We sell drives through our web shop to machine builders, and many of them bolt the motor straight onto a gearbox. Most returns come from torn cables and gearbox oil creeping in. I want our own 750 W AC servo motor with holding brake, oil seal and absolute encoder, for one robot or machine axis. Plan for 20,000 a year and a build cost under 120 euros.

It has to replace motors in existing machines, so the mounting is fixed: 80 mm square flange, pilot 70 h7 and 3 mm high, four M6 screws on a 90 mm circle, plain shaft 19 h6 ending 40 mm from the flange. The fitter must reach those screws from behind with a straight hex key. Stay within 175 mm behind the flange face, 56 mm above the shaft axis and 4.2 kg. Every cable must unplug at the motor.

Our amplifier gives 200 V three-phase, 4.8 A continuous and 17 A peak. From that I need 2.4 N m at 3,000 rpm all day, 8.4 N m peak, and 6,000 rpm at most. Rate it in 40 °C air, bolted to an aluminium plate of 300 x 300 x 12 mm. The shaft end must bear 392 N sideways and 147 N of thrust. The brake has 24 V DC, which can sag by a tenth, and must hold 2.4 N m with the power off. The encoder gets 5 V and a 3.6 V battery; I want 22 bits a turn, and it must keep counting turns while the machine is off. IP65 everywhere except where the shaft comes out; there it only has to keep the gearbox oil out.

---

Distances marked z run rearward from the flange face.

**1. Loads that follow from the brief**

2.4 N m at 314 rad/s is 754 W, so the rotor can sit directly on the output shaft. The hardest cases are 8.4 N m at peak, 392 N at the shaft's tip, and a full day at 2.4 N m with only the flange plate and still air to cool it.

**2. The brake sits between the bearings**

From the front come seal, bearing, stator, brake, bearing and encoder. The rear bearing could stand right behind the stator, but brake and encoder would then hang on about 50 mm of free shaft, and the code disc would swing with it.

The bearing centres are at z = 12 and 132. The side load puts 392 x 172 / 120 = 562 N on the front bearing and 392 x 52 / 120 = 170 N on the rear one. A 6005, with a catalogue rating of about 11 kN, takes the front and locates the shaft. A 6002 floats at the rear under a wave spring, so heat can lengthen the shaft.

The shaft is C45. Its 19 mm end is the most stressed section: 392 N x 36.2 mm gives 21 MPa in bending.

**3. Torque from a 44 mm bore**

The flange limits the stator to 74 mm across. With a bore of 44.2 mm and a 42 mm stack, the gap must carry a shear of 2T / (πD²L) = 19 kPa at rated torque and 65 kPa at peak. That suits NdFeB magnets and an air gap of 0.5 mm.

- Ten poles in two rows, turned 3° apart, reduce cogging.
- At 6,000 rpm each 4.2 g magnet pulls outward with 33 N, or 0.14 MPa on its glue. A glass binding backs this up.
- The rotor is pressed onto the shaft. If its key had to carry the peak alone, 700 N on 62 mm² would be 11 MPa.

**4. A core that opens for winding**

A distributed winding has crossing coil heads about 15 mm high. Here they are about 5 mm. At the front alone the difference would add 10 mm to the motor's length, and the longer heads carry copper that gives no torque. So each of the twelve teeth gets its own coil, 42 turns of 0.71 mm wire.

Finished coils lie only 0.6 mm apart, which leaves no path for a winding nozzle in a closed ring. The yoke is therefore sheared between the teeth and keeps 0.6 mm hinges at its rim. The core opens, is wound fast, closes, and is welded at one seam. This also serves the cost target.

Epoxy fills the slots, leads heat to the frame and covers the live parts.

**5. An extruded tube between two castings**

The frame is 6063-T6 extrusion. It needs no draft, and its outside comes finished to shape. It weighs about 0.21 kg; in steel it would be 0.62 kg. It is shrunk onto the stator with 0.1 mm, and two pins back up the fit.

Bracket and brake housing are die cast in A380, because at 20,000 a year machining their ribs and bosses from solid would break the cost target. Four M4 x 120 screws clamp all three together. Spigots centre the joints, and their 1.5 mm O-rings are squeezed by 23 %.

All four long corners are recessed. At the narrowest place 5.7 mm is free around the mounting screw's axis, and an M6 head needs 5 mm.

**6. Springs hold, current releases**

Six springs of about 40 N, 238 N in all, press an armature on a friction disc, and the disc on a fixed plate. At a friction of 0.35 and a mean radius of 23 mm, the brake holds 2 x 0.35 x 238 N x 0.023 m = 3.8 N m. A brake that current closes would let go when the supply fails.

The air gap is 0.12 mm: the 8.42 mm spacers less 4.8 mm of armature and 3.5 mm of disc. Ground spacers and a faced disc set it, so there is no adjuster to pay for. The coil draws 24 V / 57 ohms = 0.42 A.

**7. One chip reads the angle**

A reflective chip reads a 26 mm glass disc across 1.5 mm and accepts 0.5 mm of error in that gap. A lamp and receiver on opposite sides of the disc would need a second board and closer setting. The disc's hub sits on a 1:10 taper. A small magnet is there for counting turns on battery power.

**8. Three low sockets, no loose cable**

A round metal connector stands about 25 mm high, which would reach 65 mm above the axis. Flat moulded sockets reach 50.1 mm at most.

- The phase pins end in a ring-shaped board that joins the coils.
- The brake's pins plug into clips on its magnet body.
- Six thin leads join the encoder socket to its board; their loop lets the cover stand off while they are plugged in.
- The earth pin has its own screw in the frame.

**How the pieces are made**

- Bracket, brake housing: die cast, then turned and drilled.
- Frame: extruded, sawn, bored, milled, painted.
- Shaft: turned, seal track hardened, seats ground.
- Laminations, armature, fixed plate, earth tab, balance plates: stamped. The brake plates are ground flat.
- Magnet body, brake hub, spacers: pressed and sintered.
- Friction disc: hot pressed and faced.
- Brake springs: coiled from spring steel wire.
- Encoder hub: turned from aluminium bar.
- Both circuit boards: etched FR4. Labels: die cut.
- Insulators, sockets, cover, terminal block, bobbin, encoder base: moulded in PBT-GF30, with 0.6 to 1° of draft on most walls.
- Gaskets: one moulded in FKM rubber, one cut from silicone foam.
- Bought: bearings, oil seal, magnets, circlips, wave spring, O-rings, contacts, code disc, read head, screws, keys, dowels, wire, resin.

**Order of assembly**

1. Press the rotor onto the shaft, glue and bind the magnets, and fit the brake hub.
2. Press on the front bracket with its bearing, by the inner ring.
3. Wind and close the core, shrink on the frame, fit the power socket, solder the ring board, and pot.
4. Lower the stator over the rotor.
5. Build the brake into its housing. Turn the shaft until the splines drop in, and tighten the four long screws.
6. Press on the rear bearing, then add its spring and rings.
7. Fit the encoder, store its run-out error and its offset to the poles, and close the cover.
8. Press in the oil seal and stick on the labels.

For service, four screws free the encoder cover, and the oil seal is reached from the front. The potted stator is replaced whole.

**Check against the brief**

- Mounting face and shaft: met, with an 80 mm square flange, pilot 70 h7 x 3, four 6.6 mm holes for M6 on 90 mm, and a plain shaft 19 h6 ending at 40 mm.
- Hex key access: met, 5.7 mm free where 5 mm is needed.
- Length behind the flange: met, 157 mm of 175.
- Height above the axis: met, 50.1 mm of 56 without plugs. The plugs aren't in the model yet, and their height has to be worked out.
- Mass: met, about 3.3 kg of 4.2 by the parts' volumes.
- Unplugging cables: met, three sockets.
- 2.4 N m continuous at 40 °C: to be tested. The winding is estimated at 107 °C on a black plate and 125 °C on a bare one, with class F wire.
- 8.4 N m at 17 A: to be tested.
- 6,000 rpm: to be tested. The coils then induce about 210 V, so the amplifier must weaken the field.
- Shaft loads: met, 21 MPa in the shaft, or 63 MPa with a notch factor of 3, plus 6 MPa of shear at peak torque; C45 bears about 250 MPa in fatigue. The front bearing takes 562 N sideways, and 147 N plus the wave spring's 60 N along the shaft. That equals 0.56 x 562 + 1.9 x 207 = 708 N, or about 20,000 hours at 3,000 rpm. The grease's life in that heat isn't shown; a grease has to be chosen for it.
- Holding 2.4 N m: to be tested, since it depends on the friction. By the sum it is 3.7 N m after 0.09 mm of wear, and still 2.4 N m at a friction of 0.23.
- Brake release at 21.6 V: to be tested, hot and worn.
- 22 bits: to be tested.
- Turn count: missed. The model has no chip to sense the counting magnet. Only 0.9 mm is free between that magnet and the encoder board, so it has to be worked out which chip fits there, or behind the board, and still gets enough field.
- IP65 and oil tightness: to be tested. The seals may get as hot as the frame, 111 °C; FKM and silicone foam bear about 200 °C.
- Build cost: not costed. Parts and labour must be priced against the 120 euros before release. The castings, the extrusion, the opening core and the brake without an adjuster serve it.

Trade-offs: the frame may reach 111 °C on a bare plate, and the windings have no temperature sensor. Only the amplifier's overload trip guards them, so its setting must be worked out before release. The encoder's leads, header and plug are rated to 105 °C; how hot they get is also open, and they may need a higher rating. Nitrile lasts only to about 100 °C, so the oil seal, the O-rings and the power socket's gasket are FKM and the brake socket's gasket is silicone foam, at a higher price. The frame also burns a hand at a touch, so the motor must sit behind a vented guard, and the heat test must include it.

The brake has no hand release, and its gap can't be adjusted for wear. To free someone caught by a stopped axis, the machine needs a hold-to-run switch that feeds the brake from a backed-up 24 V supply; a hanging load must be propped first.

The motor can't be released until it counts its turns. The guard, the hold-to-run switch and the prop belong to the machine, so the motor's manual must call for them. Existing machines may lack them, so these hazards stay open until the buyer says whether they can be demanded.

design.py (build123d, millimetres) builds the pieces and their assembly, and ends with product, the parts list, where each made piece names the folder of its shop programs. Its other words: bodies: what moves as one, the first standing still; joins: how the copies of a body hold; joints: a tree, each at 0 in the pose drawn; after: joints that move first; stops: copies that meet at the end of a range; springs: their two ends; cables: drawn only; order: each copy with the way it comes from, and how far; show: about six seconds of the product at work; stands: false if it is held, hung or bolted down; mounted: what a wall, door or bench holds; carries: the load of its use; yearly: how many are made in a year; spec: the ratings, loads, sizes and flows of such a product; drives: what moves each axis; tolerances: datums, sizes and fits that matter, by piece. Part 1 of 3:

FILE: design.py
"""750 W AC servo motor with holding brake, oil seal and absolute encoder, 80 mm flange.

The motor's own frame has z along the shaft, from the flange face to the rear, and y toward the sockets.
A name that ends in _Z is a distance behind the flange face. Turned outlines are lists of (diameter, z).
"""
from math import cos, radians, sin, tan

from build123d import *


# Mounting face of the 80 mm servo frame size: pilot 70 h7, four M6 screws on a 90 mm circle, shaft 19 h6 x 40
FLANGE, FLANGE_T, FLANGE_R = 80, 7.5, 5
PILOT_D, PILOT_H = 70, 3
MOUNT_PCD, MOUNT_D = 90, 6.6
SHAFT_D, SHAFT_OUT = 19, 40

# Body: front bracket, stator frame, brake housing, encoder cover
FRAME_Z, HOUSING_Z, COVER_Z, END_Z = 18.7, 87.3, 139.5, 157
FRAME_L, HOUSING_L = HOUSING_Z - FRAME_Z, COVER_Z - HOUSING_Z
BODY, EDGE_R, RECESS_R = 79.4, 0.5, 6.5
RECESS_AT = MOUNT_PCD / 2 * cos(radians(45)) - RECESS_R
HOUSING_ROOT, HOUSING_ROOT_R, SCALLOP_D, LOBE_R = 26.6, 4.5, 14.4, 1
LABEL_L, LABEL_W, LABEL_T, LABEL_R, LABEL_Z = 28, 25, 0.1, 1, 35
TIE_PCD, TIE_ANGLE, TIE_L, TIE_SEAT_D, TIE_SEAT_H = 83, 59, 120, 8.6, 7
TIE_THREAD, TIE_TAP_DEPTH, TIE_DRILL_DEPTH = 20, 7.5, 12
# A dowel in each end of the frame clocks bracket and housing; it enters before the spigot does
DOWEL_D, DOWEL_L, DOWEL_PCD, DOWEL_ANGLE, DOWEL_HOLE, DOWEL_DEPTH = 2.5, 12, 80, 22, 2.7, 7
# Two more, pressed through the frame's wall under the labels, stand in notches of the stator: they clock it and back up its shrink fit
STATOR_PIN_Z, STATOR_PIN_Y, STATOR_PIN_L = 44, -7.7, 5

# Shop sizes
LEAD_IN, SMALL_LEAD_IN, EDGE_BREAK, SLIP, STOCK, CAST_R = 0.5, 0.3, 0.3, 0.1, 0.5, 0.8
PITCH = {2: 0.4, 3: 0.5, 4: 0.7}
CLEARANCE = {2: 2.4, 3: 3.4, 4: 4.5}
DRILL_POINT = 140
BRACKET_DRAFT, HOUSING_DRAFT, CORE_DRAFT, DEEP_DRAFT, MOULD_DRAFT, FINE_DRAFT, SHUT_OFF = 1.1, 0.7, 3, 1.4, 1, 0.6, 3.2

# Spigots with radial O-rings of 1.5 mm cord, squeezed by 23 to 26 %
SPIGOT_H, SPIGOT_PLAY, CORD, GLAND_W, GLAND_H, GLAND_AT = 4.5, 0.04, 1.5, 2, 1.15, 2
FRONT_BORE, STATOR_D, COVER_BORE, COVER_PLAY = 73, 74, 71, 0.3
FRONT_RING_D, REAR_RING_D, COVER_RING_D = 70, 71, 68
EXTRUDED_BORE, PRESS, BEARING_PRESS, SHRINK = 72, 0.03, 0.01, 0.1

# Oil seal 24 x 38 x 5
SEAL_ID, SEAL_OD, SEAL_W, SEAL_Z = 24, 38, 5, -2.4
# Shielded, greased bearings: a 6005 locates between a DIN 471 and a DIN 472 ring, a 6002 floats under a wave spring
FRONT_BEARING, FRONT_RACE_D, FRONT_BEARING_Z = (25, 47, 12), 32, 6
REAR_BEARING, REAR_RACE_D, REAR_BEARING_Z = (15, 32, 9), 20.4, 127.5
SHAFT_CLIP_D, SHAFT_CLIP_T, BORE_CLIP_D, BORE_CLIP_T, CLIP_PLAY = 23.9, 1.2, 49.5, 1.75, 0.1
SEAL_STOP_D, SEAL_STOP_T, BEARING_STOP_D, BOSS_D, BOSS_END = 36, 1, 42, 54, 22.5
BRACKET_ROOM_D, BRACKET_FLOOR, RIB_T, BRACKET_RIBS, BRACKET_RIB_H = 68, 0.5, 2, 8, 12
WAVE_OD, WAVE_ID, WAVE_T, WAVE_GAP, WAVE_SQUEEZE, WAVES = 31.5, 26.5, 0.4, 2, 0.3, 3
# The wave spring bears on the housing through a DIN 988 ring and a DIN 472 ring; a light O-ring centres the floating bearing
BACKING_RING, REAR_CLIP_D, REAR_CLIP_T, CREEP_CORD, REAR_BOSS_Z = (31.9, 22, 1), 33.7, 1.2, 1, 143
REAR_CLIP_Z = REAR_BEARING_Z + REAR_BEARING[2] + WAVE_GAP + BACKING_RING[2]
CREEP_RING_Z = REAR_BEARING_Z + REAR_BEARING[2] / 2

# Stator: 12 teeth, 42 turns of 0.71 mm wire on each, four coils in series a phase, star connected, 0.84 ohm a phase.
# The core is jointed: it opens into a chain, each tooth is wound in nested layers of 10, 9, 10, 8 and 5 turns, and it is closed and laser welded
TEETH, TOOTH_ANGLE, LAMINATIONS, LAMINATION_T, STACK_Z = 12, 108, 84, 0.5, 29
STACK_L = LAMINATIONS * LAMINATION_T
STACK_BACK = STACK_Z + STACK_L
STATOR_BORE, TOOTH_W, SHOE_AT, YOKE_AT, SLOT_MOUTH, SLOT_R = 44.2, 5.6, 23.2, 32.8, 2.2, 0.3
HINGE_T, HINGE_L, RELIEF_W, JOINT_GAP, SEAM_D = 0.6, 2, 0.5, 0.02, 2.4
# The short skirts of a tooth's two insulators each overlap a tape on the iron by 3 mm, so no wire faces bare iron.
# Between the skirts, resin leads the coil's heat to the core
LINER_T, LINER_PLAY, SADDLE_H, SADDLE_R, CHEEK_H, CHEEK_LEDGE, TAPE_W, TAPE_T = 0.8, 0.05, 0.9, 0.9, 5.2, 0.7, 40, 0.06
SKIRT_L, SKIRT_LEAD, SKIRT_FLARE, CHEEK_ROOT_R = 4, 1, 0.2, LINER_T / 2
SHOE_LINED_W, YOKE_LINED_W, COIL_GAP, COIL_BUILD, WIRE_D, POTTING_T = 11.6, 16.4, 0.3, 3.9, 0.71, 0.1
# Connection board: it drops over the insulators' pegs onto their terminal posts and the socket's pins, and lies under the resin
RING_Z, RING_OD, RING_ID, BOARD_T, TAIL_TIP, RESIN_Z = 79, 71, 34, 1.6, 0.8, 82
TAIL_Z = RING_Z + BOARD_T + TAIL_TIP
TERMINAL_PCD, TERMINAL_ANGLE, TERMINAL_D, TERMINAL_L, TERMINAL_BOSS_D, TERMINAL_HOLE = 46.1, 7.5, 1, 8, 2.7, 1.3
POST_Y, POST_W, PEG_D, PEG_H, PEG_HOLE = -6.7, 2.2, 1.2, 2.7, 1.4
PHASE_Y, PHASE_HOLE = (30.3, 26.9, 30.3), 1.5
# Behind the stack the mandrel steps down, to cover the terminal bosses; the step clears the rotor's end
RESIN_BORE, END_CLEAR = 43, 1

# Rotor: 10 poles in two rows, 3 degrees apart against cogging
POLES, ROW_OFFSET, ROTOR_SEAT_D, CORE_AF, NIB_W, NIB_AT = 10, 3, 24, 36.8, 0.7, 19.9
MAGNET_W, MAGNET_T, MAGNET_EDGE, BINDING_T, BINDING_ID = 11, 3, 1.2, 0.2, 41.4
BALANCE_D, BALANCE_T, COLLAR_D, NECK_D = 41, 3, 29, 22
# Parallel keys to DIN 6885 A, small for their seats since they only back up a press fit: width, length, depth in shaft and in bore
ROTOR_KEY, HUB_KEY, KEY_PLAY = (5, 36, 3, 2.3), (4, 8, 2.5, 1.8), 0.1

# Shaft ends: shoulder and centre hole in front, a taper with a thread for the encoder behind
SHOULDER_Z, CENTRE_D, CENTRE_DRILL, CENTRE_DEPTH = -2.8, 4, 2, 4
TAPER_Z, TAPER_L, TAPER_D, TAPER, END_TAP_DEPTH, END_DRILL_DEPTH = 137.5, 6, 9, 1 / 10, 8, 10

# Brake, rated 2.4 N m: six springs of 40 N clamp a lining with a friction of 0.35 on two faces
BRAKE_D, BRAKE_BORE, BRAKE_L, FLOOR_Z, FLOOR_T, BRAKE_SEAT_H, BRAKE_PLAY = 65, 19, 28, 127, 4, 3, 0.2
AIR_GAP, ARMATURE_T, DISC_T, PLATE_T, PLATE_BORE = 0.12, 4.8, 3.5, 2.8, 41
DISC_BAND = 0.02
POLE_Z = FLOOR_Z - BRAKE_L
ARMATURE_Z = POLE_Z - AIR_GAP - ARMATURE_T
DISC_Z = ARMATURE_Z - DISC_T
PLATE_Z = DISC_Z - PLATE_T
GROOVE_ID, GROOVE_OD, GROOVE_DEPTH, BOBBIN_L, BOBBIN_T, WINDING_D = 35, 51, 19.5, 19, 1, 49.6
BRAKE_PCD, SPACER_ANGLE, SPACER_D, SPACER_BORE, SPACER_PLAY, BRAKE_TAP_DEPTH, BRAKE_DRILL_DEPTH = 58, 30, 6.2, 3.2, 0.1, 7.5, 9.5
# The brake's three screws stand unevenly, so it goes in only with its terminal block under the socket
BRAKE_ANGLES = (0, 120, 250)
BLOCK_Z, BLOCK_Y, BLOCK_W, BLOCK_H, BLOCK_WALL, BLOCK_NOSE, BLOCK_STEP, BLOCK_ROOM = 94.6, 25.4, 7, 6.2, 1, 3.2, 0.9, 0.5
CLIP_D, CLIP_L, CLIP_MOUTH_D, CLIP_MOUTH_H = 1.6, 4.5, 2.2, 0.6
SPRINGS, SPRING_PCD, SPRING_D, SPRING_WIRE, SPRING_COILS, SPRING_FREE, POCKET_D, POCKET_DEPTH = 6, 27, 5.1, 0.9, 7, 15.2, 5.5, 12
# The disc's splined boss reaches through the fixed plate, and meets the hub 7.7 mm before the housing seats. Splines and spacers leave 0.65 degrees of play
DISC_D, LINING_ID, LINING_STEP, DISC_BOSS_D, DISC_BOSS_H, DISC_BOSS_R = 51, 41, 0.3, 38, 6, 1.2
SPLINES, SPLINE_ROOT_D, SPLINE_TIP_D, SPLINE_W, SPLINE_PLAY, SPLINE_LEAD = 10, 28, 32, 4.6, 0.12, 0.8
# The hub is a light press fit, as sintered steel wants; its key drives it, and a DIN 471 ring holds it on its shoulder
HUB_SEAT_D, HUB_PRESS, HUB_L, HUB_GAP, HUB_CLIP_D, PUNCH_LAND = 18, 0.012, 10, 1.8, 17, 0.2
HUB_Z = ARMATURE_Z - HUB_GAP - HUB_L
HOUSING_ROOM_D, ROOM_DRAFT, REAR_ROOM_D, REAR_BOSS_D, SCREW_BOSS_D, COVER_BOSS_D, REAR_RIB_H, SEAT_PAD_W = 68.4, 1.2, 66, 38.4, 6, 7.2, 6, 12
# Cores in the castings' lobes, as (diameter, depth)
LOBE_PCD, LOBE_ANGLE, SIDE_PCD, SIDE_ANGLE, PIN_DRAFT = 81.8, 31, 78.2, 67.5, 2.2
BRACKET_CORE, SIDE_CORE, LOBE_CORES, TIE_CORES = (5.8, 15), (3.6, 14), ((6, 26), (5.6, 23)), ((5.4, 24), (4.4, 18))

# Encoder: a reflective read head of the iC-PZ2656 kind, which gives 22 bits on a 26 mm disc at a gap of 1.5 +-0.5 mm and 0.4 mm off its track
BASE_D, BASE_BORE, BASE_T, BASE_PILOT_H, BASE_PCD, BASE_ANGLE, BASE_TAP_DEPTH, BASE_DRILL_DEPTH = 52, 22, 2, 2, 46, 90, 7, 8.5
PILLAR_PCD, PILLAR_D, PILLAR_HOLE, PILLAR_DEPTH = 45, 4.6, 1.8, 6.2
LOCATOR_ANGLES, LOCATOR_D, LOCATOR_FOOT_D = (180, 330), 2, 3
SENSOR, TRACK_R, READ_GAP = (5, 5, 0.9), 11, 1.5
ENCODER_BOARD_D, ENCODER_BOARD_Z, PILLAR_CLEAR = 52, 150.7, 2.4
CODE_D, CODE_BORE, CODE_T, CODE_PLAY, TAPER_DRAW, TAPER_PRESS = 26, 10, 1, 0.2, 0.6, 0.015
CODE_Z = ENCODER_BOARD_Z - SENSOR[2] - READ_GAP - CODE_T
COUNT_MAGNET_D, COUNT_MAGNET_T = 14, 1.5
CARRIER_Z, CARRIER_D, CARRIER_RIM_D, CARRIER_RIM_T, CARRIER_WEB, HEAD_ROOM_D = 138.5, 13, 20, 2, 1.5, 6.5
CARRIER_L = CODE_Z + CODE_T + COUNT_MAGNET_T - CARRIER_Z
HEADER, HEADER_AT, HEADER_WAYS, HEADER_PITCH, PLUG = (8, 4.3, 2.9), (6, 20), 6, 1, (7, 5, 2)

# Encoder cover, with the tower under its socket
COVER_D, COVER_WALL, COVER_EDGE_R = 74.8, 2, 1.5
TOWER_X, TOWER_W, TOWER_TOP = 11.2, 26.4, 40
COVER_PCD, COVER_ANGLE, WELL_D, WINDOW, PRY_NOTCH = 62.6, 45, 6.2, (12, 5), (6, 0.9, 1.2)
# It stands on its four screw bosses, clear of the housing's face; an O-ring in each boss is squeezed by 20 %
RIM_GAP, SCREW_RING_D, SCREW_CORD, SCREW_GLAND_D, SCREW_GLAND_H = 0.15, 3.5, 1, 5.6, 0.8
RIM_Z, COVER_SEAT = COVER_Z + RIM_GAP, SPIGOT_H - RIM_GAP
COVER_L = END_Z - RIM_Z

# Sockets: place (x, z), then sizes across, along and high
POWER_AT, POWER_BASE, POWER_SHROUD, POWER_INSERTS = (-12, 77.1), (26.4, 18.4, 4), (13.8, 6.4, 4.9), (20, 11.2)
POWER_PINS, POWER_PITCH, POWER_PIN_D, SHROUD_T, SHROUD_KEY, MOAT_W, MOAT_H = 4, 3.15, 1.5, 0.9, 1.2, 1.2, 0.6
POWER_RING_W, POWER_RING_T, POWER_RING_GAP, POWER_EYE_D = 1.5, 1.5, 1.25, 4.6
# Four jack screws hold the socket; their shoulders seat on the frame, and the plug's M2 screws go into their heads
JACK_HEAD_D, JACK_HEAD_H, JACK_SLOT = 3.6, 0.7, 0.5
JACK_D, JACK_STUD_L, JACK_THREAD_L, JACK_TAP_DEPTH, JACK_DRILL_DEPTH = 2.8, 2.5, 3, 3.6, 4.5
# The phase pins pass the frame in a sleeve that ends 3 mm inside its bore: 3.3 mm of creepage to earth, before the resin covers them
SLEEVE_W, SLEEVE_AT, POWER_SLOT_L, POWER_TAIL_D, TAIL_BEND_R, PIN_TAIL = 3.3, 34, 6.5, 1.2, 1, 2
# The earth pin's head lies under a tab with a screw of its own, so the pin is fast to the frame without the socket
EARTH_REACH, EARTH_TAB_W, EARTH_TONGUE_W, EARTH_TAB_T, EARTH_EYE_D, EARTH_PLAY = 4.2, 5.6, 2.8, 0.5, 3.2, 0.4
EARTH_HEAD_D, EARTH_HEAD_H, EARTH_WASHER, EARTH_ROOM_H, EARTH_TAP_DEPTH = 2, 0.5, (6, 3.2, 0.4), 2.2, 8.5
BRAKE_AT, BRAKE_BASE, BRAKE_SHROUD, BRAKE_SEAT_Y = (5, 96.4), (20, 16.4, 4.2), (8.4, 6, 5), 39.2
BRAKE_SCREWS, BRAKE_PLUG_HOLES, BRAKE_BASE_R = ((-6.4, 6.6), (6.4, -6.6)), ((7.8, 5), (-7.8, -5)), 2
LUG_D, LUG_H, PLUG_HOLE_D, LOCK_WASHER_T, GASKET_T, GASKET_GAP = 4.6, 4.5, 1.7, 0.5, 2.5, 1.7
BRAKE_STEM_D, BRAKE_STEM_H, BRAKE_PITCH, BRAKE_PIN_D = 7, 5.5, 2.5, 1
STEM_HOLE_DEPTH, SOCKET_TAP_DEPTH, SOCKET_DRILL_DEPTH = 7.5, 3.6, 4.2
SIGNAL_AT, SIGNAL_BASE, SIGNAL_SHROUD, SIGNAL_INSERTS = (TOWER_X, 146.1), (TOWER_W, 18.4, 2.4), (10.8, 9, 4.2), (14, 8.4)
SIGNAL_CHEEK, SIGNAL_ROWS, SIGNAL_PITCH, SIGNAL_PIN_D, SIGNAL_STEP, SIGNAL_STEP_R = (4.6, 13, 4.9), (5, 4), 1.8, 0.6, (23.6, 15.6, 0.7), 3
CHEEK_CORE, SIGNAL_FLOOR = (2, 3, 6), 1.4
# The socket's rim is welded into the tower by an ultrasonic shear joint, with a land of 2 mm all round
WELD_H, WELD_RIM_T, WELD_BITE = 1.6, 1.2, 0.1
TOWER_MOUTH_Z = (RIM_Z + COVER_WALL, SIGNAL_AT[1] + SIGNAL_BASE[1] / 2 - COVER_WALL)
TOWER_MOUTH, TOWER_MOUTH_AT = (TOWER_W - 2 * COVER_WALL, TOWER_MOUTH_Z[1] - TOWER_MOUTH_Z[0]), sum(TOWER_MOUTH_Z) / 2
INSERT_D, INSERT_L, PIN_PLAY, PIN_COLLAR, PLUG_GRIP = 3, 3, 0.1, 0.4, 0.04

UP = (Align.CENTER, Align.CENTER, Align.MIN)


def lean(length, angle):
    """What a face with that draft gains or loses over a length."""
    return length * tan(radians(angle))


def polar(radius, angle):
    return radius * cos(radians(angle)), radius * sin(radians(angle))


def circle_of(pcd, count, first=0):
    return [polar(pcd / 2, first + 360 * k / count) for k in range(count)]


def corners_of(across, along):
    return [(i * across / 2, j * along / 2) for i in (-1, 1) for j in (-1, 1)]


def row_of(count, pitch, y=0):
    return [((k - (count - 1) / 2) * pitch, y) for k in range(count)]


def level(z):
    return Plane.XY.offset(z)


def topside(y, x=0, z=0):
    """A plane that faces the sockets' side; its y points to the shaft end."""
    return Plane(origin=(x, y, z), x_dir=(1, 0, 0), z_dir=(0, 1, 0))


def half_section(outline):
    """Sketch of a turned outline, to revolve about Z."""
    with BuildSketch(Plane.XZ) as sketch:
        Polygon(*[(d / 2, z) for d, z in outline], align=None)
    return sketch.sketch


def annulus(outer, inner, z=0):
    with BuildSketch(level(z)) as sketch:
        Circle(outer / 2)
        Circle(inner / 2, mode=Mode.SUBTRACT)
    return sketch.sketch


def discs(d, spots, plane=Plane.XY):
    with BuildSketch(plane) as sketch:
        with Locations(*spots):
            Circle(d / 2)
    return sketch.sketch


def pad(size, radius, plane=Plane.XY, spots=((0, 0),)):
    with BuildSketch(plane) as sketch:
        with Locations(*spots):
            RectangleRounded(size[0], size[1], radius)
    return sketch.sketch


def tapped_hole(size, tap_depth, drill_depth):
    """A blind metric thread with its tap hole and drill point, from z = 0 down."""
    core = size - PITCH[size]
    point = lean(core / 2, 90 - DRILL_POINT / 2)
    with BuildPart() as hole:
        revolve(half_section([(0, 0), (size, 0), (size, -tap_depth), (core, -tap_depth), (core, -drill_depth), (0, -drill_depth - point)]), Axis.Z)
    return hole.part


def broken_hole(d, length):
    """A through hole from z = 0 up, with both its edges broken."""
    mouth = d + 2 * EDGE_BREAK
    with BuildPart() as hole:
        revolve(half_section([(0, 0), (mouth, 0), (d, EDGE_BREAK), (d, length - EDGE_BREAK), (mouth, length), (0, length)]), Axis.Z)
    return hole.part


def body_outline(z, root=RECESS_AT, root_r=RECESS_R, less=0):
    """The body's square, with its corners recessed for the mounting screws; less is what the draft has taken."""
    side, wall, root = BODY / 2 - less, RECESS_AT - less, root - less
    quarter = [(side, -wall), (side, wall), (root, root)]
    with BuildSketch(level(z)) as sketch:
        Polygon(*[Vector(p).rotate(Axis.Z, 90 * k) for k in range(4) for p in quarter], align=None)
        corners = sketch.vertices().sort_by_distance((0, 0, 0))
        fillet(corners[:4], root_r + less)
        fillet(sketch.vertices().sort_by_distance((0, 0, 0))[-8:], EDGE_R)
    return sketch.sketch


def spigot_outline(d, bore, root, way):
    """A spigot from its tip to its root, with lead-in, and the O-ring groove in it; way is +1 if it points to the rear."""
    tip, floor = root + way * SPIGOT_H, bore - 2 * GLAND_H
    near, far = root + way * (GLAND_AT - GLAND_W / 2), root + way * (GLAND_AT + GLAND_W / 2)
    return [(d - 2 * LEAD_IN, tip), (d, tip - way * LEAD_IN), (d, root)], [(d + 1, near), (floor, near), (floor, far), (d + 1, far)]


MOUNT_HOLES = circle_of(MOUNT_PCD, 4, 45)
TIE_HOLES, SPARE_LOBES = circle_of(TIE_PCD, 4, TIE_ANGLE), circle_of(LOBE_PCD, 4, LOBE_ANGLE)
SPACER_HOLES, BRAKE_HOLES = circle_of(BRAKE_PCD, 3, SPACER_ANGLE), [polar(BRAKE_PCD / 2, angle) for angle in BRAKE_ANGLES]
SPRING_HOLES = circle_of(SPRING_PCD, SPRINGS)
BASE_HOLES, PILLARS = circle_of(BASE_PCD, 2, BASE_ANGLE), circle_of(PILLAR_PCD, 3)
COVER_HOLES = circle_of(COVER_PCD, 4, COVER_ANGLE)
TOOTH_ANGLES = [TOOTH_ANGLE + 360 * k / TEETH for k in range(TEETH)]
DOWEL_AT, LOCATORS = polar(DOWEL_PCD / 2, DOWEL_ANGLE), [polar(PILLAR_PCD / 2, angle) for angle in LOCATOR_ANGLES]
STATOR_PINS = [Plane(origin=(side * BODY / 2, side * STATOR_PIN_Y, STATOR_PIN_Z), z_dir=(-side, 0, 0)) for side in (1, -1)]
TERMINALS = [polar(TERMINAL_PCD / 2, side * TERMINAL_ANGLE) for side in (1, -1)]
POWER_PIN_SPOTS, BRAKE_PIN_SPOTS = row_of(POWER_PINS, POWER_PITCH), row_of(2, BRAKE_PITCH)
SIGNAL_PIN_SPOTS = row_of(SIGNAL_ROWS[0], SIGNAL_PITCH, SIGNAL_PITCH / 2) + row_of(SIGNAL_ROWS[1], SIGNAL_PITCH, -SIGNAL_PITCH / 2)
CHEEKS = row_of(2, SIGNAL_INSERTS[0])
EARTH_SPOT, PHASE_SPOTS, JACK_SPOTS = POWER_PIN_SPOTS[0], POWER_PIN_SPOTS[1:], corners_of(*POWER_INSERTS)
PHASE_HOLES = [(POWER_AT[0] + x, y) for (x, _), y in zip(PHASE_SPOTS, PHASE_Y)]
# On the power socket's seat: the slot for its sleeve and the pins' bent tails, and the earth screw
SLEEVE_L = (len(PHASE_SPOTS) - 1) * POWER_PITCH + SLEEVE_W
POWER_SLOT, POWER_SLOT_R = (SLEEVE_L + SLIP, POWER_SLOT_L), (SLEEVE_W + SLIP) / 2
POWER_SLOT_AT, EARTH_SCREW_AT = (PHASE_SPOTS[1][0], POWER_SLOT_R - POWER_SLOT_L / 2), (EARTH_SPOT[0], EARTH_REACH)


# ---- Front bracket: z = 0 is the flange face

BEARING_BACK = FRONT_BEARING_Z + FRONT_BEARING[2]
SEAL_BACK = SEAL_Z + SEAL_W
PILOT_OUTLINE = [(PILOT_D - 2 * LEAD_IN, -PILOT_H), (PILOT_D, LEAD_IN - PILOT_H), (PILOT_D, 0)]
FRONT_SPIGOT, FRONT_GLAND = spigot_outline(FRONT_BORE - SPIGOT_PLAY, FRONT_BORE, FRAME_Z, 1)
SEAL_BORE = [(SEAL_OD + 2 * LEAD_IN, -PILOT_H), (SEAL_OD, LEAD_IN - PILOT_H), (SEAL_OD, SEAL_BACK), (SEAL_STOP_D, SEAL_BACK)]
BEARING_BORE = [(FRONT_BEARING[1] + 2 * LEAD_IN, BOSS_END), (FRONT_BEARING[1], BOSS_END - LEAD_IN), (FRONT_BEARING[1], FRONT_BEARING_Z),
                (BEARING_STOP_D, FRONT_BEARING_Z), (BEARING_STOP_D, SEAL_BACK + SEAL_STOP_T), (SEAL_STOP_D, SEAL_BACK + SEAL_STOP_T), (SEAL_STOP_D, SEAL_BACK)]
BORE_CLIP_GROOVE = (BEARING_BACK, BEARING_BACK + BORE_CLIP_T + CLIP_PLAY)


def front_bracket_casting():
    """The die casting, parted at the flange face, with stock on its faces, spigots and bores."""
    joint, tip, stop = FRAME_Z + STOCK, FRAME_Z + SPIGOT_H, SEAL_BACK + SEAL_STOP_T + STOCK
    seat, spigot, pilot = FRONT_BEARING[1] - STOCK, FRONT_BORE + STOCK, PILOT_D + STOCK
    with BuildPart() as casting:
        extrude(pad((FLANGE, FLANGE), FLANGE_R, level(-STOCK)), joint + STOCK, taper=BRACKET_DRAFT)
        recess = 2 * (FLANGE / 2 - RECESS_AT) + 2 * RECESS_R
        places = corners_of(2 * RECESS_AT + recess, 2 * RECESS_AT + recess)
        extrude(pad((recess, recess), RECESS_R, level(joint), places), FLANGE_T - joint, taper=DEEP_DRAFT, mode=Mode.SUBTRACT)
        # Rounded edges on the lobes, and a scallop round each mounting screw's head
        lobe_edges = casting.edges().filter_by_position(Axis.Z, FLANGE_T + 1, joint - 1)
        fillet(lobe_edges.sort_by_distance((0, 0, (FLANGE_T + joint) / 2))[-8:], LOBE_R)
        extrude(discs(SCALLOP_D, MOUNT_HOLES, level(joint)), FLANGE_T - joint, taper=DEEP_DRAFT, mode=Mode.SUBTRACT)
        revolve(half_section([(0, -PILOT_H), (pilot, -PILOT_H), (pilot + 2 * lean(PILOT_H, CORE_DRAFT), -STOCK),
                              (spigot + 2 * lean(SPIGOT_H, CORE_DRAFT), joint), (spigot, tip), (0, tip)]), Axis.Z)
        # The ribbed room between bearing boss and wall
        with BuildPart(mode=Mode.SUBTRACT) as room:
            narrow = 2 * lean(tip - BRACKET_FLOOR, PIN_DRAFT)
            revolve(half_section([(BOSS_D + narrow, BRACKET_FLOOR), (BRACKET_ROOM_D - narrow, BRACKET_FLOOR), (BRACKET_ROOM_D, tip),
                                  (0, tip), (0, BOSS_END), (BOSS_D, BOSS_END)]), Axis.Z)
            with BuildSketch(level(BRACKET_FLOOR + BRACKET_RIB_H)):
                with PolarLocations((BOSS_D + BRACKET_ROOM_D) / 4, BRACKET_RIBS):
                    Rectangle(BRACKET_ROOM_D - BOSS_D, RIB_T)
            extrude(amount=-BRACKET_RIB_H, taper=-CORE_DRAFT, mode=Mode.SUBTRACT)
            fillet(room.edges().filter_by_position(Axis.Z, BRACKET_FLOOR - 1, BRACKET_FLOOR + BRACKET_RIB_H - 1), CAST_R)
        seal, neck, relief = SEAL_OD - STOCK, SEAL_STOP_D - 2 * STOCK, BEARING_STOP_D - STOCK
        revolve(half_section([(0, -PILOT_H), (seal, -PILOT_H), (seal - 2 * lean(SEAL_W, CORE_DRAFT), SEAL_BACK - STOCK), (neck, SEAL_BACK - STOCK),
                              (neck + 2 * lean(SEAL_STOP_T + 2 * STOCK, CORE_DRAFT), stop), (relief - 2 * lean(FRONT_BEARING_Z - stop, CORE_DRAFT), stop),
                              (relief, FRONT_BEARING_Z + STOCK), (seat - 2 * lean(BOSS_END - FRONT_BEARING_Z, PIN_DRAFT), FRONT_BEARING_Z + STOCK),
                              (seat, BOSS_END), (0, BOSS_END)]), Axis.Z, mode=Mode.SUBTRACT)
        extrude(discs(MOUNT_D - STOCK, MOUNT_HOLES, level(-STOCK)), FLANGE_T + STOCK, taper=CORE_DRAFT, mode=Mode.SUBTRACT)
        # Cored leads for the tie screws, and cores that thin the lobes
        extrude(discs(4 - PITCH[4] - 0.05, TIE_HOLES, level(joint)), -TIE_DRILL_DEPTH - STOCK, taper=CORE_DRAFT, mode=Mode.SUBTRACT)
        for (d, depth), spots in ((BRACKET_CORE, SPARE_LOBES), (SIDE_CORE, circle_of(SIDE_PCD, 4, SIDE_ANGLE))):
            extrude(discs(d, spots, level(joint)), -depth, taper=PIN_DRAFT, mode=Mode.SUBTRACT)
    return casting.part


def make_front_bracket():
    with BuildPart() as bracket:
        add(front_bracket_casting())
        past, tip = 2 * FLANGE, FRAME_Z + SPIGOT_H
        revolve(half_section([*PILOT_OUTLINE, (past, 0), (past, -PILOT_H)]), Axis.Z, mode=Mode.SUBTRACT)
        revolve(half_section([*FRONT_SPIGOT, (past, FRAME_Z), (past, tip)]), Axis.Z, mode=Mode.SUBTRACT)
        revolve(half_section(FRONT_GLAND), Axis.Z, mode=Mode.SUBTRACT)
        revolve(half_section([(0, -PILOT_H), *SEAL_BORE[:-1], *BEARING_BORE[::-1], (0, BOSS_END)]), Axis.Z, mode=Mode.SUBTRACT)
        extrude(discs(BORE_CLIP_D, [(0, 0)], level(BEARING_BACK)), BORE_CLIP_T + CLIP_PLAY, mode=Mode.SUBTRACT)
        # The mounting holes are broken at both ends, and so is the flange face's rim
        with Locations(*MOUNT_HOLES):
            add(broken_hole(MOUNT_D, FLANGE_T), mode=Mode.SUBTRACT)
        chamfer(bracket.faces().filter_by(Plane.XY).filter_by_position(Axis.Z, -SLIP, SLIP).sort_by(SortBy.AREA)[-1].outer_wire().edges(), EDGE_BREAK)
        with Locations(*[(x, y, FRAME_Z) for x, y in TIE_HOLES]):
            add(tapped_hole(4, TIE_TAP_DEPTH, TIE_DRILL_DEPTH), mode=Mode.SUBTRACT)
        extrude(discs(DOWEL_HOLE, [DOWEL_AT], level(FRAME_Z)), -DOWEL_DEPTH, mode=Mode.SUBTRACT)
    return bracket.part


# ---- Stator frame: z = 0 is its front face

FRAME_BORE = [(STATOR_D + 2 * LEAD_IN, FRAME_L), (STATOR_D, FRAME_L - LEAD_IN), (STATOR_D, STACK_Z - FRAME_Z),
              (FRONT_BORE, STACK_Z - FRAME_Z), (FRONT_BORE, LEAD_IN), (FRONT_BORE + 2 * LEAD_IN, 0)]


def frame_section():
    """The extruded section, with four holes for the tie screws."""
    with BuildSketch() as sketch:
        add(body_outline(0))
        Circle(EXTRUDED_BORE / 2, mode=Mode.SUBTRACT)
        with Locations(*TIE_HOLES):
            Circle(CLEARANCE[4] / 2, mode=Mode.SUBTRACT)
    return sketch.sketch


def earth_outline(play=0, plane=Plane.XY):
    """An eye for the earth screw, and a tongue that reaches back to the earth pin."""
    with BuildSketch(plane) as sketch:
        with Locations(EARTH_SCREW_AT):
            Circle((EARTH_TAB_W + play) / 2)
        with Locations((EARTH_SPOT[0], EARTH_REACH / 2)):
            SlotCenterToCenter(EARTH_REACH, EARTH_TONGUE_W + play, rotation=90)
    return sketch.sketch


def make_stator_frame():
    seat = topside(BODY / 2, POWER_AT[0], POWER_AT[1] - FRAME_Z)
    with BuildPart() as frame:
        extrude(frame_section(), FRAME_L)
        revolve(half_section([(0, FRAME_L), *FRAME_BORE, (0, 0)]), Axis.Z, mode=Mode.SUBTRACT)
        # Reamed seats of the dowels and of the stator's pins
        for z, way in ((0, 1), (FRAME_L, -1)):
            extrude(discs(DOWEL_D, [DOWEL_AT], level(z)), way * DOWEL_DEPTH, mode=Mode.SUBTRACT)
        for side in STATOR_PINS:
            extrude(Pos(0, 0, -FRAME_Z) * discs(DOWEL_D, [(0, 0)], side), STATOR_PIN_L, mode=Mode.SUBTRACT)
        # Under the power socket: the slot, the earth tab's bare seat, and five threads
        extrude(pad(POWER_SLOT, POWER_SLOT_R, seat, [POWER_SLOT_AT]), -BODY / 4, mode=Mode.SUBTRACT)
        extrude(earth_outline(EARTH_PLAY, seat), -EARTH_TAB_T, mode=Mode.SUBTRACT)
        extrude(discs(EARTH_HEAD_D + SLIP, [EARTH_SPOT], seat), -EARTH_TAB_T - EARTH_HEAD_H, mode=Mode.SUBTRACT)
        with Locations(seat.location * Pos(*EARTH_SCREW_AT, -EARTH_TAB_T)):
            add(tapped_hole(3, EARTH_TAP_DEPTH, EARTH_TAP_DEPTH + 1), mode=Mode.SUBTRACT)
        with Locations(*[seat.location * Pos(spot) for spot in JACK_SPOTS]):
            add(tapped_hole(2, JACK_TAP_DEPTH, JACK_DRILL_DEPTH), mode=Mode.SUBTRACT)
    return frame.part


def make_label():
    with BuildPart() as label:
        extrude(pad((LABEL_L, LABEL_W), LABEL_R), LABEL_T)
    return label.part


# ---- Brake housing: z = 0 is its joint with the frame

FLOOR, BOSS_TOP = FLOOR_Z - HOUSING_Z, REAR_BOSS_Z - HOUSING_Z
REAR_SPIGOT, REAR_GLAND = spigot_outline(STATOR_D - SPIGOT_PLAY, STATOR_D, 0, -1)
COVER_SPIGOT, COVER_GLAND = spigot_outline(COVER_BORE - COVER_PLAY, COVER_BORE, HOUSING_L, 1)
BRAKE_SEAT = [(BRAKE_D + 2 * LEAD_IN, FLOOR - BRAKE_SEAT_H), (BRAKE_D, FLOOR - BRAKE_SEAT_H + LEAD_IN), (BRAKE_D, FLOOR),
              (REAR_BEARING[1], FLOOR), (REAR_BEARING[1], BOSS_TOP - LEAD_IN)]
BASE_SEAT = [(BASE_D + 2, BOSS_TOP + STOCK), (BASE_D + 2, BOSS_TOP), (REAR_BEARING[1] + 2 * LEAD_IN, BOSS_TOP), (REAR_BEARING[1], BOSS_TOP - LEAD_IN)]
# The circlip's groove also suits the O-ring, which it squeezes by 15 %
REAR_GROOVE_W = REAR_CLIP_T + CLIP_PLAY
REAR_GROOVES = [z - HOUSING_Z for z in (CREEP_RING_Z - REAR_GROOVE_W / 2, REAR_CLIP_Z - CLIP_PLAY)]
SOCKET_SEAT, SOCKET_SEAT_R, BOSS_REACH = (BRAKE_BASE[0] + 2, BRAKE_BASE[1] + 2), 3, 4


def brake_housing_casting():
    """The die casting, parted at its joint with the frame, with stock on its faces, spigots and bores."""
    back, tip, boss = FLOOR + FLOOR_T, HOUSING_L + SPIGOT_H, BOSS_TOP + STOCK
    front, rear, bore = STATOR_D + STOCK, COVER_BORE + STOCK, REAR_BEARING[1] - STOCK
    step, middle = FLOOR - BRAKE_SEAT_H, (FLOOR + BOSS_TOP) / 2
    with BuildPart() as casting:
        loft([body_outline(-STOCK, HOUSING_ROOT, HOUSING_ROOT_R),
              body_outline(HOUSING_L, HOUSING_ROOT, HOUSING_ROOT_R, lean(HOUSING_L, HOUSING_DRAFT))], ruled=True)
        revolve(half_section([(0, -SPIGOT_H), (front, -SPIGOT_H), (front + 2 * lean(SPIGOT_H, CORE_DRAFT), -STOCK),
                              (rear + 2 * lean(SPIGOT_H, CORE_DRAFT), HOUSING_L), (rear, tip), (0, tip)]), Axis.Z)
        # Seats for the tie screws' heads
        with BuildSketch(level(HOUSING_L - TIE_SEAT_H)):
            with PolarLocations(TIE_PCD / 2 + TIE_SEAT_D, 4, TIE_ANGLE):
                RectangleRounded(3 * TIE_SEAT_D - 2 * STOCK, 2 * TIE_SEAT_D, TIE_SEAT_D / 2)
        extrude(amount=TIE_SEAT_H, taper=-DEEP_DRAFT, mode=Mode.SUBTRACT)
        # The brake's room, and the bearing bore cored from both sides
        waist = bore - 2 * lean(boss - middle, CORE_DRAFT)
        with BuildPart(mode=Mode.SUBTRACT) as room:
            extrude(discs(HOUSING_ROOM_D, [(0, 0)], level(-SPIGOT_H)), SPIGOT_H + FLOOR - STOCK, taper=ROOM_DRAFT)
            fillet(room.edges().group_by(Axis.Z)[-1], CAST_R)
        revolve(half_section([(0, FLOOR - STOCK), (bore, FLOOR - STOCK), (waist, middle), (bore, boss), (0, boss)]), Axis.Z, mode=Mode.SUBTRACT)
        # Four pads that centre the brake
        with BuildSketch(level(step)):
            with PolarLocations(BRAKE_D / 2 + 1, 4, 45):
                Rectangle(4, SEAT_PAD_W)
            Circle((BRAKE_D - STOCK) / 2, mode=Mode.SUBTRACT)
        extrude(amount=BRAKE_SEAT_H, taper=-CORE_DRAFT)
        # The encoder's room, with ribs and screw bosses
        with BuildPart(mode=Mode.SUBTRACT) as room:
            revolve(half_section([(REAR_BOSS_D + 2 * lean(boss - back, CORE_DRAFT), back), (REAR_ROOM_D - 2 * lean(tip - back, DEEP_DRAFT), back),
                                  (REAR_ROOM_D, tip), (0, tip), (0, boss), (REAR_BOSS_D, boss)]), Axis.Z)
            with BuildSketch(level(back + REAR_RIB_H)):
                with PolarLocations((REAR_BOSS_D + REAR_ROOM_D) / 4, 4, COVER_ANGLE):
                    Rectangle((REAR_ROOM_D - REAR_BOSS_D) / 2 + RIB_T, RIB_T)
            extrude(amount=-REAR_RIB_H, taper=-CORE_DRAFT, mode=Mode.SUBTRACT)
            with BuildSketch(level(boss)):
                with PolarLocations((BASE_PCD - SCREW_BOSS_D) / 2, 2, BASE_ANGLE):
                    SlotCenterToCenter(SCREW_BOSS_D, SCREW_BOSS_D)
            extrude(amount=back - boss, taper=-CORE_DRAFT, mode=Mode.SUBTRACT)
            with BuildSketch(level(tip)):
                with PolarLocations((COVER_PCD + BOSS_REACH) / 2, 4, COVER_ANGLE):
                    SlotCenterToCenter(BOSS_REACH, COVER_BOSS_D)
            extrude(amount=back - tip, taper=-CORE_DRAFT, mode=Mode.SUBTRACT)
            fillet(room.edges().filter_by_position(Axis.Z, back - 1, back + REAR_RIB_H - 1), CAST_R)
        # Cores that lighten the lobes and lead the tie screws' holes
        for (ahead, behind), spots, face in ((LOBE_CORES, SPARE_LOBES, HOUSING_L), (TIE_CORES, TIE_HOLES, HOUSING_L - TIE_SEAT_H)):
            extrude(discs(ahead[0], spots, level(-STOCK)), ahead[1], taper=PIN_DRAFT, mode=Mode.SUBTRACT)
            extrude(discs(behind[0], spots, level(face)), -behind[1], taper=PIN_DRAFT, mode=Mode.SUBTRACT)
    return casting.part


def make_brake_housing():
    seat = topside(BRAKE_SEAT_Y, BRAKE_AT[0], BRAKE_AT[1] - HOUSING_Z)
    with BuildPart() as housing:
        add(brake_housing_casting())
        past, tip = 2 * FLANGE, HOUSING_L + SPIGOT_H
        revolve(half_section([*REAR_SPIGOT, (past, 0), (past, -SPIGOT_H)]), Axis.Z, mode=Mode.SUBTRACT)
        revolve(half_section([*COVER_SPIGOT, (past, HOUSING_L), (past, tip)]), Axis.Z, mode=Mode.SUBTRACT)
        for gland in (REAR_GLAND, COVER_GLAND):
            revolve(half_section(gland), Axis.Z, mode=Mode.SUBTRACT)
        revolve(half_section([(0, FLOOR - BRAKE_SEAT_H), *BRAKE_SEAT[:-1], *BASE_SEAT[::-1], (0, BOSS_TOP + STOCK)]), Axis.Z, mode=Mode.SUBTRACT)
        for z in REAR_GROOVES:
            extrude(discs(REAR_CLIP_D, [(0, 0)], level(z)), REAR_GROOVE_W, mode=Mode.SUBTRACT)
        extrude(discs(DOWEL_HOLE, [DOWEL_AT]), DOWEL_DEPTH, mode=Mode.SUBTRACT)
        extrude(discs(CLEARANCE[4], TIE_HOLES), HOUSING_L, mode=Mode.SUBTRACT)
        extrude(discs(CLEARANCE[3], BRAKE_HOLES, level(FLOOR)), FLOOR_T, mode=Mode.SUBTRACT)
        with Locations(*[(x, y, BOSS_TOP) for x, y in BASE_HOLES], *[(x, y, tip) for x, y in COVER_HOLES]):
            add(tapped_hole(3, BASE_TAP_DEPTH, BASE_DRILL_DEPTH), mode=Mode.SUBTRACT)
        extrude(discs(SCREW_GLAND_D, COVER_HOLES, level(tip)), -SCREW_GLAND_H, mode=Mode.SUBTRACT)
        # Flat seat of the brake socket, with its stem hole and two blind threads
        extrude(pad(SOCKET_SEAT, SOCKET_SEAT_R, seat), 1, mode=Mode.SUBTRACT)
        extrude(discs(BRAKE_STEM_D, [(0, 0)], seat), -STEM_HOLE_DEPTH, mode=Mode.SUBTRACT)
        with Locations(*[seat.location * Pos(spot) for spot in BRAKE_SCREWS]):
            add(tapped_hole(2, SOCKET_TAP_DEPTH, SOCKET_DRILL_DEPTH), mode=Mode.SUBTRACT)
    return housing.part


# ---- Encoder cover: z = 0 is its rim

def tower_pocket():
    """What the mould's slide forms: the tower's hollow and the window for the leads."""
    with BuildPart() as pocket:
        extrude(pad(TOWER_MOUTH, 1, topside(TOWER_TOP, TOWER_X, TOWER_MOUTH_AT - RIM_Z)), -TOWER_TOP / 3, taper=MOULD_DRAFT)
        extrude(discs(COVER_D, [(0, 0)]), COVER_L, taper=MOULD_DRAFT, mode=Mode.SUBTRACT)
        extrude(pad(WINDOW, 1, topside(TOWER_TOP, TOWER_X, COVER_SEAT + SMALL_LEAD_IN + WINDOW[1] / 2)), -TOWER_TOP / 4, taper=MOULD_DRAFT)
    return pocket.part


def cover_room():
    with BuildPart() as room:
        extrude(discs(COVER_BORE, [(0, 0)]), COVER_L - COVER_WALL, taper=MOULD_DRAFT)
        # Four wells for the screws, blended into wall and roof
        with BuildSketch(level(COVER_SEAT)):
            with PolarLocations((COVER_PCD + WELL_D) / 2, 4, COVER_ANGLE):
                SlotCenterToCenter(WELL_D, WELL_D + 1.5 * COVER_WALL)
        extrude(amount=COVER_L, taper=-MOULD_DRAFT, mode=Mode.SUBTRACT)
        flanks = room.edges(Select.NEW).filter_by_position(Axis.Z, COVER_SEAT + 1, COVER_L - COVER_WALL - 1)
        fillet(flanks + room.edges().group_by(Axis.Z)[-1], COVER_WALL / 2)
        revolve(half_section([(0, 0), (COVER_BORE + 2 * LEAD_IN, 0), (COVER_BORE - 2 * LEAD_IN, 2 * LEAD_IN), (0, 2 * LEAD_IN)]), Axis.Z)
    return room.part


def pry_notches():
    """Two notches in the rim, outside the seal, take a blade to lift the cover."""
    with BuildPart() as notches:
        extrude(pad((2 * PRY_NOTCH[1], PRY_NOTCH[0]), LEAD_IN, spots=row_of(2, COVER_D)), PRY_NOTCH[2], taper=MOULD_DRAFT)
    return notches.part


def make_encoder_cover():
    with BuildPart() as cover:
        extrude(discs(COVER_D, [(0, 0)]), COVER_L, taper=MOULD_DRAFT)
        fillet(cover.edges().group_by(Axis.Z)[-1], COVER_EDGE_R)
        with BuildSketch(topside(TOWER_TOP, TOWER_X, COVER_L / 2)):
            Trapezoid(TOWER_W, COVER_L, 90 - MOULD_DRAFT, rotation=180)
        extrude(amount=-TOWER_TOP / 2)
        add(cover_room(), mode=Mode.SUBTRACT)
        add(tower_pocket(), mode=Mode.SUBTRACT)
        floor = COVER_SEAT + COVER_WALL
        extrude(discs(WELL_D, COVER_HOLES, level(floor)), COVER_L, taper=-MOULD_DRAFT, mode=Mode.SUBTRACT)
        extrude(discs(CLEARANCE[3], COVER_HOLES, level(COVER_SEAT)), COVER_WALL, mode=Mode.SUBTRACT)
        add(pry_notches(), mode=Mode.SUBTRACT)
    return cover.part


# ---- Shaft: z = 0 is the flange face

COLLAR_BACK, ROTOR_BACK = STACK_Z - BALANCE_T, STACK_Z + STACK_L + BALANCE_T
SHAFT_END, TAPER_END_D = TAPER_Z + TAPER_L, TAPER_D - TAPER_L * TAPER
FRONT_JOURNAL, REAR_JOURNAL = FRONT_BEARING[0] + BEARING_PRESS, REAR_BEARING[0] + BEARING_PRESS
ROTOR_JOURNAL, HUB_JOURNAL = ROTOR_SEAT_D + PRESS, HUB_SEAT_D + HUB_PRESS
SHAFT_CLIP_GROOVE = (FRONT_BEARING_Z - SHAFT_CLIP_T - CLIP_PLAY, FRONT_BEARING_Z)
HUB_CLIP_GROOVE = (HUB_Z + HUB_L, HUB_Z + HUB_L + SHAFT_CLIP_T + CLIP_PLAY)
JOURNAL_Z, HUB_RELIEF_D = 2.5, HUB_SEAT_D - 2 * SLIP
SHAFT_FRONT = [(SHAFT_D - 2 * LEAD_IN, -SHAFT_OUT), (SHAFT_D, LEAD_IN - SHAFT_OUT), (SHAFT_D, SHOULDER_Z - 1), (SHAFT_D + 2, SHOULDER_Z),
               (SEAL_ID - 2 * SMALL_LEAD_IN, SHOULDER_Z), (SEAL_ID, SHOULDER_Z + LEAD_IN), (SEAL_ID, JOURNAL_Z), (FRONT_JOURNAL, JOURNAL_Z + LEAD_IN),
               (FRONT_JOURNAL, BEARING_BACK), (COLLAR_D, BEARING_BACK), (COLLAR_D, COLLAR_BACK)]
SHAFT_REAR = [(TAPER_END_D, SHAFT_END), (TAPER_D, TAPER_Z), (REAR_JOURNAL - 2 * LEAD_IN, TAPER_Z), (REAR_JOURNAL, TAPER_Z - LEAD_IN),
              (REAR_JOURNAL, REAR_BEARING_Z), (HUB_RELIEF_D, REAR_BEARING_Z), (HUB_RELIEF_D, HUB_Z + HUB_L + LEAD_IN), (HUB_JOURNAL, HUB_Z + HUB_L),
              (HUB_JOURNAL, HUB_Z), (NECK_D, HUB_Z), (NECK_D, ROTOR_BACK + 2), (ROTOR_JOURNAL, ROTOR_BACK + LEAD_IN), (ROTOR_JOURNAL, COLLAR_BACK)]
# Each key with its middle and the floor of its keyway
KEY_SEATS = [(key, middle, d / 2 - key[2]) for key, middle, d in ((ROTOR_KEY, STACK_Z + STACK_L / 2, ROTOR_SEAT_D), (HUB_KEY, HUB_Z + HUB_L / 2, HUB_SEAT_D))]

def make_shaft():
    with BuildPart() as shaft:
        revolve(half_section([(0, -SHAFT_OUT), *SHAFT_FRONT, *SHAFT_REAR[::-1], (0, SHAFT_END)]), Axis.Z)
        for d, (z, _) in ((SHAFT_CLIP_D, SHAFT_CLIP_GROOVE), (HUB_CLIP_D, HUB_CLIP_GROOVE)):
            extrude(annulus(COLLAR_D, d, z), SHAFT_CLIP_T + CLIP_PLAY, mode=Mode.SUBTRACT)
        # Centre hole to DIN 332 A
        cone, point = (CENTRE_D - CENTRE_DRILL) / 2 / tan(radians(30)), lean(CENTRE_DRILL / 2, 90 - DRILL_POINT / 2)
        centre = [(0, 0), (CENTRE_D, 0), (CENTRE_DRILL, cone), (CENTRE_DRILL, CENTRE_DEPTH), (0, CENTRE_DEPTH + point)]
        revolve(half_section([(d, z - SHAFT_OUT) for d, z in centre]), Axis.Z, mode=Mode.SUBTRACT)
        with Locations((0, 0, SHAFT_END)):
            add(tapped_hole(3, END_TAP_DEPTH, END_DRILL_DEPTH), mode=Mode.SUBTRACT)
            Cone(0, CENTRE_D / 2, CENTRE_D / 2 / tan(radians(30)), align=(Align.CENTER, Align.CENTER, Align.MAX), mode=Mode.SUBTRACT)
        for (width, length, *_), middle, floor in KEY_SEATS:
            with BuildSketch(topside(floor, 0, middle)):
                SlotOverall(length, width, rotation=90)
            extrude(amount=width, mode=Mode.SUBTRACT)
    return shaft.part


def make_key(size):
    width, length, *_ = size
    with BuildPart() as key:
        with BuildSketch():
            SlotOverall(length, width, rotation=90)
        extrude(amount=width)
    return key.part


# ---- Rotor

def keyed_bore(d, key):
    width, *_, room = key
    with BuildSketch() as sketch:
        Circle(d / 2)
        with Locations((0, (d / 2 + room) / 2)):
            RectangleRounded(width + KEY_PLAY, d / 2 + room, SLOT_R)
    return sketch.sketch


def make_rotor_lamination():
    """Its poles stand half the rows' offset from the keyway, so the second half of the stack is simply turned over."""
    with BuildPart() as lamination:
        with BuildSketch():
            RegularPolygon(CORE_AF / 2, POLES, major_radius=False, rotation=ROW_OFFSET / 2)
            with PolarLocations(NIB_AT - 1, POLES, ROW_OFFSET / 2):
                RectangleRounded(2, NIB_W, SLOT_R)
            add(keyed_bore(ROTOR_SEAT_D, ROTOR_KEY), mode=Mode.SUBTRACT)
        extrude(amount=LAMINATION_T)
    return lamination.part


def make_magnet():
    """Crowned segment; its flat back lies at x = 0."""
    with BuildPart() as magnet:
        with BuildSketch():
            with BuildLine():
                Polyline((MAGNET_EDGE, MAGNET_W / 2), (0, MAGNET_W / 2), (0, -MAGNET_W / 2), (MAGNET_EDGE, -MAGNET_W / 2))
                ThreePointArc((MAGNET_EDGE, -MAGNET_W / 2), (MAGNET_T, 0), (MAGNET_EDGE, MAGNET_W / 2))
            make_face()
        extrude(amount=STACK_L / 2)
    return magnet.part


MAGNET_PLACES = [Location((0, 0, row * STACK_L / 2), (0, 0, 90 + (0.5 - row) * ROW_OFFSET + 360 * k / POLES)) * Pos(CORE_AF / 2, 0)
                 for row in (0, 1) for k in range(POLES)]


def make_magnet_binding():
    """Glass tape whose resin beds on the magnets' crowns."""
    with BuildPart() as binding:
        extrude(annulus(CORE_AF + 2 * (MAGNET_T + BINDING_T), BINDING_ID), STACK_L)
        with Locations(*MAGNET_PLACES):
            add(make_magnet(), mode=Mode.SUBTRACT)
    return binding.part


def make_balance_plate():
    with BuildPart() as plate:
        extrude(annulus(BALANCE_D, ROTOR_SEAT_D), BALANCE_T)
    return plate.part


# ---- Stator

HALF_PITCH = 180 / TEETH
SKIRT_LEAN = lean(SKIRT_L, FINE_DRAFT)
LINER = LINER_PLAY + LINER_T + SKIRT_LEAN
CHEEK_T = LINER + CHEEK_LEDGE + SKIRT_LEAN
CHEEK_X = (SHOE_AT + LINER - CHEEK_T / 2, YOKE_AT - LINER + CHEEK_T / 2)
POST_AT = (CHEEK_X[1], POST_Y)
SLOT_ROOT, STATOR_R = YOKE_AT / cos(radians(HALF_PITCH)), (STATOR_D + SHRINK) / 2
RELIEF_AT = STATOR_R - HINGE_T - RELIEF_W / 2
# The joints that are hinges; the last one is cut right through, to a groove for the weld. A notch has a flat floor, just under its pin's tip
HINGE_ANGLES = [HALF_PITCH * (2 * k + 1) for k in range(TEETH - 1)]
NOTCH_W, NOTCH_R, NOTCH_AT = DOWEL_D + KEY_PLAY, 0.5, BODY / 2 - STATOR_PIN_L - KEY_PLAY
NOTCH_ANGLES = [angle - TOOTH_ANGLE for angle in (0, 180)]


def slot_flank():
    """Corners of one side of a slot that lies on the x axis: from the bore past shoe and tooth to the yoke."""
    mouth = (SHOE_AT, lean(SHOE_AT, HALF_PITCH) - SLOT_MOUTH / 2 / cos(radians(HALF_PITCH)))
    corners = [Vector(p).rotate(Axis.Z, -HALF_PITCH) for p in (mouth, (SHOE_AT, TOOTH_W / 2), (YOKE_AT, TOOTH_W / 2))]
    return [Vector(STATOR_BORE / 2 - 1, -SLOT_MOUTH / 2), *corners]


def slot_outline():
    side = slot_flank()
    with BuildSketch() as sketch:
        Polygon(*side, (SLOT_ROOT, 0), *[(p.X, -p.Y) for p in side[::-1]], align=None)
        fillet(sketch.vertices().sort_by(Axis.Y)[:2] + sketch.vertices().sort_by(Axis.Y)[-2:], SLOT_R)
    return sketch.sketch


def make_stator_lamination():
    """Twelve teeth in a chain: the yoke is sheared between them, up to a relief behind which a thin hinge stays."""
    with BuildPart() as lamination:
        with BuildSketch():
            add(annulus(STATOR_D + SHRINK, STATOR_BORE))
            with PolarLocations(0, TEETH, HALF_PITCH):
                add(slot_outline(), mode=Mode.SUBTRACT)
            with Locations(*[Rot(0, 0, angle) * Pos(RELIEF_AT, 0) for angle in HINGE_ANGLES]):
                SlotOverall(HINGE_L, RELIEF_W, rotation=90, mode=Mode.SUBTRACT)
                Rectangle(RELIEF_AT - YOKE_AT, JOINT_GAP, align=(Align.MAX, Align.CENTER), mode=Mode.SUBTRACT)
            with PolarLocations(STATOR_R, 1, -HALF_PITCH):
                Circle(SEAM_D / 2, mode=Mode.SUBTRACT)
                Rectangle(STATOR_R - YOKE_AT, JOINT_GAP, align=(Align.MAX, Align.CENTER), mode=Mode.SUBTRACT)
            with Locations(*[Rot(0, 0, angle) * Pos(NOTCH_AT, STATOR_PIN_Y) for angle in NOTCH_ANGLES]):
                RectangleRounded(STATOR_PIN_L, NOTCH_W, NOTCH_R, align=(Align.MIN, Align.CENTER), mode=Mode.SUBTRACT)
        extrude(amount=LAMINATION_T)
    return lamination.part


def half_slot(play, side=1):
    """The slot on one side of a tooth that lies along x, less a play toward shoe, tooth and yoke."""
    with BuildSketch() as sketch:
        with Locations(((SHOE_AT + YOKE_AT) / 2, side * (TOOTH_W / 2 + play + YOKE_LINED_W / 2))):
            RectangleRounded(YOKE_AT - SHOE_AT - 2 * play, YOKE_LINED_W, SLOT_R)
    return sketch.sketch


def tooth_room():
    """The room that tooth, shoe and yoke take inside an insulator, with a lead-in at the skirts' tips that rides over the tape."""
    sections = []
    for z, flare in ((-SKIRT_L, SKIRT_FLARE), (SKIRT_LEAD - SKIRT_L, 0), (0, 0)):
        with BuildSketch(level(z)) as sketch:
            with Locations(((SHOE_AT + YOKE_AT) / 2, 0)):
                Rectangle(2 * YOKE_LINED_W, 2 * YOKE_LINED_W)
            for side in (1, -1):
                add(half_slot(LINER_PLAY - lean(z, FINE_DRAFT) + flare, side), mode=Mode.SUBTRACT)
        sections.append(sketch.sketch)
    with BuildPart() as room:
        loft(sections, ruled=True)
    return room.part


def make_slot_tape():
    """It lines shoe, tooth and yoke from one insulator's skirts to the other's, and is centred on z = 0."""
    with BuildPart() as tape:
        with BuildSketch():
            add(half_slot(0))
            add(half_slot(TAPE_T), mode=Mode.SUBTRACT)
            Polygon((SHOE_AT - 1, 0), (YOKE_AT + 1, 0), (YOKE_AT + 1, YOKE_LINED_W / 2 + SLOT_R), (YOKE_AT - 1, YOKE_LINED_W / 2 + SLOT_R),
                    (SHOE_AT + 1, SHOE_LINED_W / 2), (SHOE_AT - 1, SHOE_LINED_W / 2), align=None, mode=Mode.INTERSECT)
        extrude(amount=TAPE_W / 2, both=True)
    return tape.part


def tooth_sector():
    """An insulator's share of the stator: as wide as the coil at the stack's end, and narrower toward the skirts' tips, which leads them into the slots."""
    sections = []
    for z, angle in ((-SKIRT_L, SHUT_OFF), (0, 0), (CHEEK_H, FINE_DRAFT)):
        flank = [(x, lean(x, HALF_PITCH) - COIL_GAP - lean(abs(z), angle)) for x in (SHOE_AT - CHEEK_T, YOKE_AT + CHEEK_T)]
        with BuildSketch(level(z)) as sketch:
            Polygon(*[(x, -y) for x, y in flank], *flank[::-1], align=None)
        sections.append(sketch.sketch)
    with BuildPart() as sector:
        loft(sections, ruled=True)
    return sector.part


def make_front_insulator():
    """Half a coil former. The tooth lies along x, and the stack ends at z = 0."""
    with BuildPart() as insulator:
        with BuildSketch(level(-SKIRT_L)):
            with Locations(*[(x, 0) for x in CHEEK_X]):
                Rectangle(CHEEK_T, 2 * YOKE_LINED_W)
        extrude(amount=SKIRT_L + CHEEK_H, taper=FINE_DRAFT)
        with BuildSketch(Plane.YZ.offset(SHOE_AT)) as saddle:
            with Locations((0, (SADDLE_H - SKIRT_L) / 2)):
                Trapezoid(TOOTH_W + 2 * LINER, SKIRT_L + SADDLE_H, 90 - FINE_DRAFT)
            fillet(saddle.vertices().group_by(Axis.Y)[-1], SADDLE_R)
        extrude(amount=YOKE_AT - SHOE_AT)
        fillet(insulator.edges(Select.NEW).filter_by_position(Axis.Z, 1 - SKIRT_L, CHEEK_H), CHEEK_ROOT_R)
        add(tooth_sector(), mode=Mode.INTERSECT)
        add(tooth_room(), mode=Mode.SUBTRACT)
    return insulator.part


def rotor_room():
    """The stator's bore, carried on a little past the stack's end at z = 0."""
    with BuildPart() as room:
        extrude(discs(STATOR_BORE, [(0, 0)]), END_CLEAR, taper=CORE_DRAFT)
    return room.part
